# Short-handled hedge shears

**Who and why**
- For gardeners who clip box, yew and other soft growth by hand, close to the body, with short, quick two-handed strokes.
- Long shears are tiring and clumsy in this work.

**Volume and maker**
- 20,000 a year.
- We are a garden-tool firm with hot and cold metalworking, machining, heat treatment, wood and plastics shops, and suppliers for castings, pressings, coatings and standard hardware.

**Size and mass**
- Closed: at most 600 mm long and 200 mm wide, to suit the shop hanger.
- At most 900 g.

**Cutting**
- At least 160 mm of cutting edge, working right out to the tips.
- Opens to at least 80 degrees.
- A push of 150 N on each grip puts at least 600 N on a stem 50 mm ahead of the pivot.
- One day's clipping between sharpenings. The owner sharpens with an ordinary stone.

**Hands**
- Shut, at least 60 mm stays clear between the grips wherever the hands hold them.
- With the blades flat on a hedge top, the underside of each grip is at least 25 mm above the face that slides on the hedge, measured at the middle of the hand.

**Strength**
- A strong user pushes 250 N on each grip, with a stem jammed anywhere along the edge or at the end of the stroke. Nothing may stay bent.

**Upkeep and environment**
- Used outdoors in damp and sap. The owner wipes and oils the shears after use.
- The owner can take up wear at the pivot with an ordinary spanner, and the setting must not drift as the shears work.

The designer's answer:

**Where the hands go**

I start with the levers. For 600 N at 50 mm, with about 1.5 Nm lost to pivot drag, each 150 N hand needs a lever of (600 × 0.05 + 1.5) / 150 = 210 mm. That must hold when the blades cross at 50 mm, which is about 34 degrees open.

I put the tip 200 mm ahead of the pivot and use handles 300 mm long, with the middle of the hand 240 mm along them. A push square to the grip then has a lever of 276 mm. Hands pushing straight at each other, 34 degrees open, have 241 mm. Using the whole 600 mm of length would put the hands about 340 mm out. That gives force nobody asked for, and each hand would travel a quarter farther on every stroke.

Knuckle room sets the shape behind the pivot. Each neck cranks 27 mm sideways. Parallel handles 27 mm thick would then leave only 54 − 27 = 27 mm between them, so I also splay each one outward by 8 degrees. Both tangs rise 10 degrees to the same side, away from the hedge. Without that rise the grips would hang below the blades.

The rise has a price. The hand's force acts about 42 mm above the blade, so at 250 N it adds 10.5 Nm that twists and bends the neck across its thin direction.

**One piece from tip to tang**

Blade, neck and tang are one piece of O1 tool steel. I could blank it from sheet, but the neck leaves the blade at about 45 degrees, so the sheet's grain would run slantwise across the most loaded place. At 20,000 a year dies are justified, and a drop forging lets the grain follow the crank. It asks for 5 degrees of draft, rounded corners and stock on the ground faces. Because the two tangs bend opposite ways relative to their bevels, each blade needs its own dies.

The blade is 4.5 mm thick. Going to 6 mm adds about 100 g over the pair and uses up the mass allowance. At the pivot hole, 250 N on the grip gives 69 Nm on a section modulus of about 690 mm³, or 100 MPa. The neck is worse, and I come back to it below.

I harden the blade, pivot land and heel to 60 HRC. The neck and tang stay soft, so that they bend before they break.

The edge is convex, with a radius of 1,150 mm. At the tips the two edges meet at about 18 degrees. Straight edges between the same ends would meet at 9 degrees, and the last shoots would get only half the slicing angle. A 23 degree bevel ends in a 1.5 mm facet at 26 degrees, which the owner can restore with a stone.

**Keeping thin blades together**

Shoots try to wedge the blades apart. I grind each blade with a bow of 0.7 mm toward the other, so that they spring against each other where the edges cross. I estimate 10 to 18 N there, still to be tested. Behind a 1.5 mm land the inner face falls away by 0.5 degrees, so only the land rubs.

At the pivot, a bolt with a plain nut would go slack with the first wear. I add a disc spring squeezed by 0.35 mm, which holds the lands together with about 530 N. After 0.1 mm of wear it still has 0.25 mm of squeeze. A hardened washer keeps its rim off the forged face.

The bolt's square neck sits in the lower blade, so bolt and nut move together. The upper blade still drags at the nut through the washer and spring, so the nut's slotted crown grips the M8 thread to hold the setting. Its 13 mm hexagon suits an ordinary spanner. The upper blade turns on an 8.9 mm shank in a 9 mm ground hole. The tolerances give 0.065 to 0.15 mm of play.

**Stopping just past the tips**

A lug forged on the lower neck would end the stroke, but it would stand up from the inner face and be in the way when that face is milled and ground. I rivet a soft steel stud into the lower neck, 24.5 mm behind the pivot, with a flat that meets the ground back of the upper heel. Nominally the tips pass by about 2 mm. An error of 0.1 mm at the stud becomes 0.8 mm at the tips, so the flat is dressed at assembly if they pass by less than 1 mm.

At 250 N on the grip the stud takes 69 Nm / 24.5 mm = 2,800 N, or about 100 MPa on its flat. Its oval shank cannot turn, and the hole lies lengthwise in the neck with no sharp corner. The stud's round side also stops the opening, at 94 degrees. The blades have to open past 65 degrees before the whole edge is free.

**Oak on a thin tang**

Steel tube handles of 27 × 1 mm weigh about 190 g each, against 120 g for oak. They would take the shears past 900 g, so I choose oak.

A round tang in a drilled hole would need to be 11 mm thick just to reach yield at 250 N, more than twice the blade's thickness. The flat tang is 4 mm thick and 22.2 mm deep at the ferrule. It sees 57.5 Nm / 329 mm³ = 175 MPa.

The tang is driven into a sawn slot and held by two 5 mm rivets 46 mm apart. A steel ferrule hoops the nose so that the tang cannot split it. If the ferrule and the rear rivet carried everything, that rivet would take 250 × 230 / 60 = 960 N, or 9 MPa on the oak.

**Making and assembling**

The forgings are faced and drilled, and the lower one is broached, before hardening. The inner faces, bevels, stop face, upper pivot hole and tang edges are ground afterward. Bolt and stud are cold headed. Handles are turned from dowel, sawn, drilled and lacquered. Ferrules are turned from tube and painted before pressing. Nut, washer, disc spring and semi-tubular rivets are bought.

The order is:
1. Rivet the stud into the lower blade.
2. Press the ferrules on the handles, drive in the tangs and set the rivets.
3. Push the bolt up through the lower blade and lay the upper half over it.
4. Add washer, spring and nut, set the drag, dress the stop and oil.

**Against the brief**

- Closed size: met, 531 mm long and 163 mm wide.
- Mass: met, about 800 g.
- Edge: met, 177 mm. The tips pass by about 2 mm, with dressing to correct the scatter.
- Opening: met, 94 degrees.
- Force at 50 mm: met, about 800 N with a square push and 700 N with the hands pushing straight at each other.
- Room between the grips: met, 77 mm at the front of the hands, 180 mm along the handles, and more behind.
- Height over the hedge: met, 30 mm under the lower of the two grips.
- 250 N without lasting bend: to be tested. I estimate 445 MPa at the neck's inner edge, and the soft steel yields at about 450 MPa. That is almost no margin, so before release the neck has to be made wider or thicker and its stress worked out again.
- A day between sharpenings: to be tested.
- Pivot adjustment: met with a 13 mm spanner. How well the setting holds is to be tested.
- Damp: the blades rust if put away wet, so they depend on the owner's oil. The handle's slot is open along the tang's edges, and a cloth can't reach the tang's faces against the oak, so how that joint stands damp and sap is to be tested.

One weakness remains in heavy cuts. From roughly 145 to 180 N on the grips, I expect the pivot lands to start lifting against the disc spring. It goes flat before the edges are 0.4 mm apart. A stiffer spring would limit this, but would add drag to every light stroke. The brief's 150 N push already reaches that range, so the point stays open: the spring must be made stiff enough to keep the lands together at 150 N, and its drag worked out and tried in light clipping.

design.py (build123d, millimetres) builds the pieces and their assembly, and ends with product, the parts list, where each made piece names the folder of its shop programs.

FILE: design.py
"""Short-handled hedge shears: two forged blades on one bolt, riveted into oak handles."""
from math import asin, atan2, cos, degrees, hypot, radians, sqrt, tan

from build123d import *


# Blade: pivot at the origin, tip toward -x, ground pivot land on z = 0, drawn as when shut
BLADE_T = 4.5
FRONT_Y, BACK_Y = 15, -16  # the edge's side and the back, at the pivot
TIP_X, TIP_BACK = -200, (-196, -3.5)
BACK_CURVE_X = -90  # the back starts to curve toward the tip
EDGE_X, EDGE_R, EDGE_ARC = -23, 1150, 10  # heel and radius of the convex edge; degrees that the wheel travels
EDGE_STOCK = 0.3  # the wheel sets the edge back from the forged outline
EDGE_ANGLE, EDGE_FACET, BEVEL_ANGLE = 26, 1.5, 23  # cutting facet, and the bevel behind it
# The set: each blade is bowed toward the other and springs back as the edges cross, which presses them together with 10 to 18 N
BOW = 0.7  # from heel to tip
BOW_R = (EDGE_X - TIP_X) ** 2 / (2 * BOW)
EDGE_TILT = degrees(asin(EDGE_R / BOW_R))  # of the plane in which the bowed edge lies
EDGE_LAND, RELIEF = 1.5, 0.5
HEEL_X, HEEL_Y, HEEL_R = 31, -4, 2.5
STOP_X, STOP_Y = 17, BACK_Y + 0.4  # the upper blade's back is ground square where it meets the stud
NECK_X, NECK_R = 9, 6  # foot of the neck's outer curve
DRAFT, CORNER_R = 5, 1  # of the forging
BEND_X, BEND_R, LIFT = 33, 10, 10  # both tangs rise toward the nut's side
NOSE_X, NOSE_Y, SPLAY = 36.5, 27, 8  # where each handle starts, and how far it points outward
TANG_ROOT, TANG_SHOULDER = 23, 3  # width at the nose; the neck tapers so far into the slot
TANG_FIT = 22.2  # its edges are dressed to bear in the ferrule, the inner one up to a shoulder that seats on the ferrule's face
TANG_L, TANG_T, TANG_END, TANG_R = 95, 4, 16, 4
PIVOT_HOLE = 9  # round above, square below
SQUARE_R = 1

# Handle: nose at the origin, along +x
HANDLE_L, HANDLE_D, END_R = 300, 27, 3
NOSE_L, NOSE_CHAMFER = 15.5, 0.6
GROOVE_X, GROOVE_PITCH, GROOVES, GROOVE_R, GROOVE_DEPTH = 157.5, 7.5, 3, 1, 0.5  # alike on both handles
SLOT_W, SLOT_X = TANG_T, 65  # sawn from both sides; the saw's centre stops at SLOT_X
SAW_D, SAW_Y = 100, 28  # the saw, and its distance from the axis
SEAT_D, SEAT_DEPTH = 9, 1  # flat seats for the rivets' heads, which stand proud of the wood
GRIP = HANDLE_D - 2 * SEAT_DEPTH

# Rivets: semi-tubular, driven tight through oak and tang; the hollow tail is rolled over, so the shank doesn't split the wood
RIVET_X = (24, 70)
RIVET_HEAD_D, RIVET_HEAD_H = 8.75, 3
RIVET_D, RIVET_L = 5, GRIP + 3  # as bought
RIVET_BORE, RIVET_BORE_L, ROLL_D = 3.5, 5, 7.5
TANG_HOLE, RIVET_HOLE = RIVET_D, RIVET_D - 0.1  # in steel and in oak

# Ferrule: painted, then pressed on the nose; the tang is driven in after it and wedges the oak against it
FERRULE_L, FERRULE_D, FERRULE_END_D = 11.5, 26.5, 24.5
FERRULE_BORE, FERRULE_LEAD = 22.5, 0.3
FERRULE_X, NOSE_D = NOSE_L - FERRULE_L, FERRULE_BORE + 0.1

# Stop stud: its flat meets the upper blade's back when the tips have passed, and is dressed if they pass by under 1 mm
STUD_D, STUD_H, STUD_R, STUD_FLAT = 14, 5, 0.8, 6
STUD_X, STUD_Y = 24.5, STUD_FLAT - STOP_Y
OVAL_L, OVAL_W, OVAL_ANGLE = 9, 7, 45  # an oval shank keeps the flat facing the blade; its hole lies along the neck and has no corner to notch it
STUD_PLAY = 0.1  # until riveting swells the shank into the hole
STUD_TAIL_D, STUD_TAIL_H, STUD_TAIL_R = 11, 2, 1.5  # riveted over

# Pivot: M8 x 1.25 (ISO 261). The bolt's square turns with the lower blade, the disc spring presses on the upper
# blade through a flat hardened washer with 530 N, and the nut's slotted crown grips the thread and keeps that setting
THREAD_D, PITCH, THREAD_BLANK = 8, 1.25, 7.2
BOLT_L, BOLT_CHAMFER = 22, 0.6
BOLT_HEAD_D, BOLT_HEAD_H, BOLT_RIM = 18, 4, 1.5
SHANK_D, SHANK_L = PIVOT_HOLE - 0.1, 8.5
SQUARE_AF, SQUARE_D, SQUARE_L = SHANK_D, 11.5, 4
STEP_L, THREAD_Z = 0.6, 10  # cone down to the thread's blank; start of the thread
SPRING_D, SPRING_BORE, SPRING_T = 18, 8.2, 0.7
SPRING_FREE, SPRING_H = 1.25, 0.9  # its height free and as the nut sets it
WASHER_D, WASHER_BORE, WASHER_T = 18, 8.5, 1.6  # plain washer for M8
NUT_AF, NUT_H, NUT_CHAMFER = 13, 6, 0.6
CROWN_D, CROWN_TOP_D, CROWN_H, CROWN_SLOT = 12, 9.5, 3, 0.6

# Degrees from shut, as the shears lie
OPEN = 16
WIDEST = round(180 - degrees(atan2(STUD_Y, STUD_X) + asin((STUD_D / 2 - BACK_Y) / hypot(STUD_X, STUD_Y))), 1)


def handle_place(lift):
    """The handle's nose and axis on a blade whose tang is bent by lift."""
    return Pos(BEND_X, 0, BLADE_T / 2) * Rot(0, -lift, 0) * Pos(NOSE_X - BEND_X, NOSE_Y) * Rot(0, 0, SPLAY)


def blade_outline(lift):
    def tang(along, across):
        """A point of the tang's inner face, carried along the draft to z = 0."""
        at = (handle_place(lift) * Pos(along, across, -TANG_T / 2)).position
        return Vector(at.X, at.Y + at.Z * tan(radians(DRAFT)) * (1 if across > 0 else -1))

    tip, foot = [(x, FRONT_Y - EDGE_R + sqrt(EDGE_R**2 - (EDGE_X - x) ** 2)) for x in (TIP_X, NECK_X)]
    root, shoulder = tang(FERRULE_X, TANG_ROOT / 2), tang(TANG_SHOULDER, -TANG_ROOT / 2)
    ends = [tang(TANG_L, side * TANG_END / 2) for side in (1, -1)]
    with BuildSketch() as outline:
        with BuildLine():
            Polyline((HEEL_X, HEEL_Y), (HEEL_X, BACK_Y), (BACK_CURVE_X, BACK_Y))
            TangentArc((BACK_CURVE_X, BACK_Y), TIP_BACK, tangent=(-1, 0))
            Line(TIP_BACK, tip)
            RadiusArc(tip, foot, EDGE_R)
            TangentArc(root, foot, tangent=root - ends[0])
            Polyline(root, *ends, shoulder)
            TangentArc((HEEL_X, HEEL_Y), shoulder, tangent=(0, 1))
        make_face()
        for corner, radius in (((HEEL_X, BACK_Y), HEEL_R), (foot, NECK_R), (shoulder, NECK_R), (ends[0], TANG_R), (ends[1], TANG_R)):
            fillet(outline.vertices().sort_by_distance(corner)[0], radius)
    return outline.sketch


def knee(lift, side):
    """The x at which the inner (-1) or outer (1) face turns into the tang's."""
    return BEND_X + side * (BLADE_T - TANG_T / cos(radians(lift))) / 2 / tan(radians(lift))


def side_view(lift, below=0, above=0):
    """The bowed blade's thickness and the bent tang's, with more on the inner face (below) or the outer (above)."""
    far = 2 * TANG_L
    with BuildPart() as plate:
        with BuildSketch(Plane.XZ) as section:
            with BuildLine():
                ends = []
                for side, z in ((-1, -below), (1, BLADE_T + above)):
                    bow = JernArc((EDGE_X, z), (-1, 0), BOW_R, degrees(-2 * TIP_X / BOW_R))
                    rest = Polyline((EDGE_X, z), (knee(lift, side), z), (far, z + (far - knee(lift, side)) * tan(radians(lift))))
                    ends.append((bow @ 1, rest @ 1))
                for inner, outer in zip(*ends):
                    Line(inner, outer)
            make_face()
            fillet(section.vertices().filter_by_position(Axis.X, 0, TANG_L), BEND_R)
        extrude(amount=far, both=True)
    return plate.part


def blade_blank(lift, plate):
    """Blade, neck and tang in one, as thick as plate, with draft and rounded corners."""
    reach = TANG_L / 4
    with BuildPart() as blank:
        with BuildSketch(Plane.XY.offset(-reach)):
            add(blade_outline(lift))
            offset(amount=reach * tan(radians(DRAFT)), kind=Kind.INTERSECTION)
        extrude(amount=2 * reach, taper=DRAFT)
        add(plate, mode=Mode.INTERSECT)
        top = [e for f in blank.faces() if f.normal_at().Z > 0.9 for e in f.edges()]
        fillet([e for e in top if top.count(e) == 1], CORNER_R)
    return blank.part


def along_edge(*corners):
    """What a wheel of this section (behind the edge, above it) takes off on its way from heel to tip."""
    heel = Pos(EDGE_X, FRONT_Y - EDGE_STOCK)
    with BuildPart() as wheel:
        with BuildSketch(Plane(heel.position, x_dir=(0, -1, 0), z_dir=(-1, 0, 0))):
            Polygon(*corners, align=None)
        revolve(axis=Axis(heel * Rot(EDGE_TILT, 0, 0) * Pos(0, EDGE_STOCK - EDGE_R)), revolution_arc=EDGE_ARC)
    return wheel.part


def bevel(stock=0):
    """The cutting facet and the bevel behind it, with stock left on them."""
    facet = EDGE_FACET * tan(radians(EDGE_ANGLE))
    top = stock + facet + BLADE_T
    return along_edge((-EDGE_FACET, stock - facet), (EDGE_FACET, stock + facet), (EDGE_FACET + BLADE_T / tan(radians(BEVEL_ANGLE)), top), (-EDGE_FACET, top))


def relief():
    """Off the inner face, so that only the edge's land rubs."""
    width = FRONT_Y - BACK_Y
    return along_edge((0, -EDGE_LAND * tan(radians(RELIEF))), (0, -1), (width, -1), (width, (width - EDGE_LAND) * tan(radians(RELIEF))))


def tang_flats(lift):
    """What is dressed off the tang's outer and inner edge."""
    with BuildPart() as flats:
        for side, start in ((1, -FERRULE_X), (-1, FERRULE_X)):
            with Locations(handle_place(lift) * Pos(start, side * (TANG_FIT + TANG_T) / 2)):
                Box(2 * NOSE_L, TANG_T, 2 * TANG_T, align=(Align.MIN, Align.CENTER, Align.CENTER))
    return flats.part


def blade(lift):
    with BuildPart() as half:
        add(blade_blank(lift, side_view(lift)))
        for ground in (bevel(), relief(), tang_flats(lift)):
            add(ground, mode=Mode.SUBTRACT)
        with Locations(*[handle_place(lift) * Pos(x, 0) for x in RIVET_X]):
            Cylinder(TANG_HOLE / 2, 2 * BLADE_T, mode=Mode.SUBTRACT)
        Hole(PIVOT_HOLE / 2)
    return half.part


def make_upper_blade():
    with BuildPart() as upper:
        add(blade(LIFT))
        with Locations((STOP_X, STOP_Y)):
            Box(HEEL_X, BLADE_T, BLADE_T, align=(Align.MIN, Align.MAX, Align.MIN), mode=Mode.SUBTRACT)
    return upper.part


def make_lower_blade():
    with BuildPart() as lower:
        add(blade(-LIFT))
        with BuildSketch():
            RectangleRounded(PIVOT_HOLE, PIVOT_HOLE, SQUARE_R)
            with Locations((STUD_X, STUD_Y)):
                SlotOverall(OVAL_L, OVAL_W, rotation=OVAL_ANGLE)
        extrude(amount=BLADE_T, mode=Mode.SUBTRACT)
    return lower.part


def make_handle():
    with BuildPart() as handle:
        with BuildSketch() as profile:
            Rectangle(HANDLE_L, HANDLE_D / 2, align=Align.MIN)
            with Locations((0, NOSE_D / 2)):
                Rectangle(NOSE_L, HANDLE_D, align=Align.MIN, mode=Mode.SUBTRACT)
            fillet(profile.vertices().group_by(Axis.X)[-1].sort_by(Axis.Y)[-1], END_R)
            chamfer(profile.vertices().group_by(Axis.X)[0].sort_by(Axis.Y)[-1], NOSE_CHAMFER)
            with Locations(*[(GROOVE_X + i * GROOVE_PITCH, HANDLE_D / 2 - GROOVE_DEPTH + GROOVE_R) for i in range(GROOVES)]):
                Circle(GROOVE_R, mode=Mode.SUBTRACT)
        revolve(axis=Axis.X)
        with BuildSketch():
            Rectangle(2 * SLOT_X, SAW_D)
            with Locations((SLOT_X, SAW_Y), (SLOT_X, -SAW_Y)):
                Circle(SAW_D / 2)
        extrude(amount=SLOT_W / 2, both=True, mode=Mode.SUBTRACT)
        for turn in (0, 180):
            with Locations(*[Rot(turn, 0, 0) * Pos(x, 0, HANDLE_D / 2) for x in RIVET_X]):
                CounterBoreHole(RIVET_HOLE / 2, SEAT_D / 2, SEAT_DEPTH, HANDLE_D / 2)
    return handle.part


def make_ferrule():
    with BuildPart() as ferrule:
        with BuildSketch(Plane.XZ) as section:
            with BuildLine():
                crown = ThreePointArc((FERRULE_END_D / 2, 0), (FERRULE_D / 2, FERRULE_L / 2), (FERRULE_END_D / 2, FERRULE_L))
                Polyline(crown @ 0, (FERRULE_BORE / 2, 0), (FERRULE_BORE / 2, FERRULE_L), crown @ 1)
            make_face()
            chamfer(section.vertices().group_by(Axis.X)[0].sort_by(Axis.Y)[-1], FERRULE_LEAD)
        revolve(axis=Axis.Z)
    return ferrule.part


def make_stop_stud(tail=None):
    """As riveted over; with tail, the blank, whose shank stands out so far."""
    with BuildPart() as stud:
        Cylinder(STUD_D / 2, STUD_H, align=(Align.CENTER, Align.CENTER, Align.MIN))
        fillet(stud.edges().sort_by(Axis.Z)[-1], STUD_R)
        split(bisect_by=Plane.XZ.offset(-STUD_FLAT))
        with BuildSketch():
            play = STUD_PLAY if tail else 0
            SlotOverall(OVAL_L - play, OVAL_W - play, rotation=-OVAL_ANGLE)
        extrude(amount=-BLADE_T - (tail or 0))
        if not tail:
            with BuildSketch(Plane.XY.offset(-BLADE_T)):
                Circle(STUD_TAIL_D / 2)
            extrude(amount=-STUD_TAIL_H)
            fillet(stud.edges().sort_by(Axis.Z)[0], STUD_TAIL_R)
    return stud.part


def make_pivot_bolt():
    with BuildPart() as bolt:
        with BuildSketch(Plane.XZ):
            with BuildLine():
                TangentArc((0, -BOLT_HEAD_H), (BOLT_HEAD_D / 2, -BOLT_RIM), tangent=(1, 0))
                Polyline((BOLT_HEAD_D / 2, -BOLT_RIM), (BOLT_HEAD_D / 2, 0), (SHANK_D / 2, 0), (SHANK_D / 2, SHANK_L),
                         (THREAD_BLANK / 2, SHANK_L + STEP_L), (THREAD_BLANK / 2, THREAD_Z), (THREAD_D / 2, THREAD_Z),
                         (THREAD_D / 2, BOLT_L - BOLT_CHAMFER), (THREAD_D / 2 - BOLT_CHAMFER, BOLT_L), (0, BOLT_L), (0, -BOLT_HEAD_H))
            make_face()
        revolve(axis=Axis.Z)
        with BuildSketch():
            Circle(SQUARE_D / 2)
            Rectangle(SQUARE_AF, SQUARE_AF, mode=Mode.INTERSECT)
        extrude(amount=SQUARE_L)
    return bolt.part


def make_lock_nut():
    with BuildPart() as nut:
        with BuildSketch(Plane.XZ):
            corner = NUT_AF / 2 / cos(radians(30))
            Polygon((THREAD_D / 2, 0), (NUT_AF / 2, 0), (corner, NUT_CHAMFER), (corner, NUT_H - NUT_CHAMFER), (NUT_AF / 2, NUT_H),
                    (CROWN_D / 2, NUT_H), (CROWN_TOP_D / 2, NUT_H + CROWN_H), (THREAD_D / 2, NUT_H + CROWN_H), align=None)
        revolve(axis=Axis.Z)
        with BuildSketch():
            RegularPolygon(NUT_AF / 2, 6, major_radius=False, rotation=30)
        extrude(amount=NUT_H + CROWN_H, mode=Mode.INTERSECT)
        with BuildSketch(Plane.XY.offset(NUT_H)):
            with PolarLocations(CROWN_D / 2, 6):
                Rectangle(CROWN_D / 2, CROWN_SLOT)
        extrude(amount=CROWN_H, mode=Mode.SUBTRACT)
    return nut.part


def make_washer():
    with BuildPart() as washer:
        with BuildSketch():
            Circle(WASHER_D / 2)
            Circle(WASHER_BORE / 2, mode=Mode.SUBTRACT)
        extrude(amount=WASHER_T)
    return washer.part


def make_disc_spring():
    """As fitted: its rim bears on the washer, its inner edge under the nut."""
    with BuildPart() as spring:
        with BuildSketch(Plane.XZ):
            Polygon((SPRING_D / 2, 0), (SPRING_D / 2, SPRING_T), (SPRING_BORE / 2, SPRING_H), (SPRING_BORE / 2, SPRING_H - SPRING_T), align=None)
        revolve(axis=Axis.Z)
    return spring.part


def make_rivet():
    """As clinched."""
    floor = RIVET_BORE_L - RIVET_L
    with BuildPart() as rivet:
        with BuildSketch(Plane.XZ):
            with BuildLine():
                head = TangentArc((0, RIVET_HEAD_H), (RIVET_HEAD_D / 2, 0), tangent=(1, 0))
                roll = TangentArc((RIVET_BORE / 2, -GRIP), (ROLL_D / 2, -GRIP), tangent=(0, -1))
                Polyline(head @ 1, (RIVET_D / 2, 0), (RIVET_D / 2, -GRIP), roll @ 1)
                Polyline(head @ 0, (0, floor), (RIVET_BORE / 2, floor), roll @ 0)
            make_face()
        revolve(axis=Axis.Z)
    return rivet.part


if __name__ == "__main__":
    handle, ferrule, rivet = make_handle(), make_ferrule(), make_rivet()
    ferrule_place = Pos(FERRULE_X, 0) * Rot(0, 90, 0)
    height = -(Rot(180, 0, 0) * handle_place(-LIFT) * ferrule_place * ferrule).bounding_box().min.Z
    pivot = Pos(0, 0, height)
    upper, lower = pivot * Rot(0, 0, OPEN / 2), pivot * Rot(0, 0, -OPEN / 2) * Rot(180, 0, 0)
    grips = [upper * handle_place(LIFT), lower * handle_place(-LIFT) * Rot(180, 0, 0)]
    assembly = Compound(children=[
        upper * make_upper_blade(),  # Upper blade-1
        lower * make_lower_blade(),  # Lower blade-1
        lower * Pos(STUD_X, STUD_Y) * Rot(180, 0, 0) * make_stop_stud(),  # Stop stud-1
        lower * Pos(0, 0, BLADE_T) * Rot(180, 0, 0) * make_pivot_bolt(),  # Pivot bolt-1
        pivot * Pos(0, 0, BLADE_T) * make_washer(),  # Washer-1
        pivot * Pos(0, 0, BLADE_T + WASHER_T) * make_disc_spring(),  # Disc spring-1
        pivot * Pos(0, 0, BLADE_T + WASHER_T + SPRING_H) * make_lock_nut(),  # Lock nut-1
        *[grip * handle for grip in grips],  # Handle
        *[grip * ferrule_place * ferrule for grip in grips],  # Ferrule
        *[grip * Pos(x, 0, GRIP / 2) * rivet for grip in grips for x in RIVET_X],  # Rivet
    ])

    def way(place, *direction):
        return list((place * Pos(*direction)).position - place.position)

    def half_steps(n, blade_steps):
        """Ferrule on the nose, handle over the tang, two rivets through both."""
        grip = grips[n - 1]
        return [{"group": f"handle {n}", "steps": [{"put": [f"Handle-{n}"]}, {"put": [f"Ferrule-{n}"], "from": way(grip, -1, 0, 0), "travel": 25}]},
                *blade_steps,
                {"put": [f"@handle {n}"], "from": way(grip, 1, 0, 0), "travel": TANG_L + 10},
                {"put": [f"Rivet-{2 * n - 1}", f"Rivet-{2 * n}"], "from": way(grip, 0, 0, 1), "travel": 40}]

    def tang_holes(lift):
        return [{"at": list((handle_place(lift) * Pos(x, 0)).position), "d": TANG_HOLE, "size": "H11", "position": 0.1} for x in RIVET_X]

    oval = Pos(STUD_X, STUD_Y, BLADE_T / 2) * Rot(0, 0, OVAL_ANGLE)
    UP, DOWN = [0, 0, 1], [0, 0, -1]
    product = {
        "name": "Hedge shears",
        "yearly": 20000,
        "pieces": {
            # Blade, pivot land and heel are hardened to 60 HRC over a tough core; neck and tang stay soft, and bend before they break
            "Upper blade": {"folder": "upper_blade", "material": "tool steel O1", "finish": "blackened steel"},
            "Lower blade": {"folder": "lower_blade", "material": "tool steel O1", "finish": "ground steel"},
            "Stop stud": {"folder": "stop_stud", "material": "cold-heading steel C10C", "finish": "blackened steel", "set": True},
            "Pivot bolt": {"folder": "pivot_bolt", "material": "bolt steel 23MnB4", "finish": "blackened steel",
                           "threads": [{"male": True, "d": THREAD_D, "pitch": PITCH, "from": [0, 0, THREAD_Z], "to": [0, 0, BOLT_L]}]},
            "Handle": {"folder": "handle", "material": "oak", "finish": "oak"},
            "Ferrule": {"folder": "ferrule", "material": "mild steel S235", "finish": "black paint"},
            "Rivet": {"bought": f"semi-tubular round-head rivet {RIVET_D} x {RIVET_L}", "material": "mild steel S235", "finish": "yellow zinc steel", "set": True},
            "Disc spring": {"bought": f"disc spring {SPRING_D} x {SPRING_BORE} x {SPRING_T}, free height {SPRING_FREE}", "material": "spring steel", "finish": "blackened steel"},
            "Washer": {"bought": f"hardened plain washer M8, {WASHER_BORE} x {WASHER_D} x {WASHER_T}", "material": "steel", "finish": "blackened steel"},
            "Lock nut": {"bought": "all-metal lock nut M8 with slotted crown, class 10", "material": "steel", "finish": "zinc steel",
                         "threads": [{"male": False, "d": THREAD_D, "pitch": PITCH, "from": [0, 0, 0], "to": [0, 0, NUT_H + CROWN_H]}]},
        },
        "bodies": {"lower half": ["Lower blade-1"], "upper half": ["Upper blade-1", "Handle-1", "Ferrule-1", "Rivet-1", "Rivet-2"]},
        # The stud is riveted over behind the blade
        "joins": [["Stop stud-1", "Lower blade-1", "stake"], ["Ferrule-1", "Handle-1", "press"], ["Ferrule-2", "Handle-2", "press"]],
        # The lock nut sets the drag with a 13 mm spanner; it stands at its setting and has no joint of its own
        "joints": [{"name": "cut", "type": "hinge", "on": "lower half", "moves": "upper half", "at": [0, 0, height], "axis": UP,
                    "range": [-OPEN, WIDEST - OPEN], "holds_by": ["Washer-1", "Upper blade-1"]}],
        "stops": [{"joint": "cut", "at": at, "between": ["Upper blade-1", "Stop stud-1"]} for at in (-OPEN, WIDEST - OPEN)],
        "order": [*half_steps(2, [{"put": ["Lower blade-1"]}, {"put": ["Stop stud-1"], "from": UP, "travel": 20}]),
                  {"put": ["Pivot bolt-1"], "from": DOWN, "travel": 30},
                  {"group": "upper half", "steps": half_steps(1, [{"put": ["Upper blade-1"]}])},
                  {"put": ["@upper half"], "from": UP, "travel": 40},
                  *[{"put": [copy], "from": UP, "travel": 25} for copy in ("Washer-1", "Disc spring-1", "Lock nut-1")]],
        "show": [{"move": {"cut": to}, "seconds": time} for to, time in
                 ((45, 1.2), (-OPEN, 1.2), (25, 0.6), (-OPEN, 0.5), (25, 0.6), (-OPEN, 0.5), (25, 0.6), (-OPEN, 0.5), (0, 0.5))],
        "stands": False,  # held in both hands
        "tolerances": {
            "Handle": {"general": "ISO 2768-cL", "features": [
                {"at": [NOSE_L / 2, 0, NOSE_D / 2], "size": [0, 0.2]},
                *[{"at": [SLOT_X, HANDLE_D / 4, side * SLOT_W / 2], "place": 0.05} for side in (1, -1)],
                *[{"at": [x, 0, side * HANDLE_D / 4], "d": RIVET_HOLE, "size": "H11", "position": 0.1} for x in RIVET_X for side in (1, -1)]]},
            "Upper blade": {"features": [{"at": [0, 0, BLADE_T / 2], "d": PIVOT_HOLE, "size": "H7", "ra": 0.8},
                                         {"at": [STUD_X, STOP_Y, BLADE_T / 2], "place": 0.03}, *tang_holes(LIFT)]},
            "Lower blade": {"features": [{"at": list((oval * Pos(0, OVAL_W / 2)).position), "place": 0.05},
                                         {"at": list((oval * Pos(OVAL_L / 2, 0)).position), "position": 0.1}, *tang_holes(-LIFT)]},
            "Stop stud": {"features": [{"at": [0, STUD_FLAT, STUD_H / 2], "place": 0.07}]},
            "Pivot bolt": {"features": [{"at": [SHANK_D / 2, 0, SHANK_L - 1], "size": [-0.035, 0.035]}]}},
        "spec": {"grams": 800, "use": "outdoor", "loads": [{"joint": "cut", "newtons": 250}]},  # a hand's full force on the grip
    }
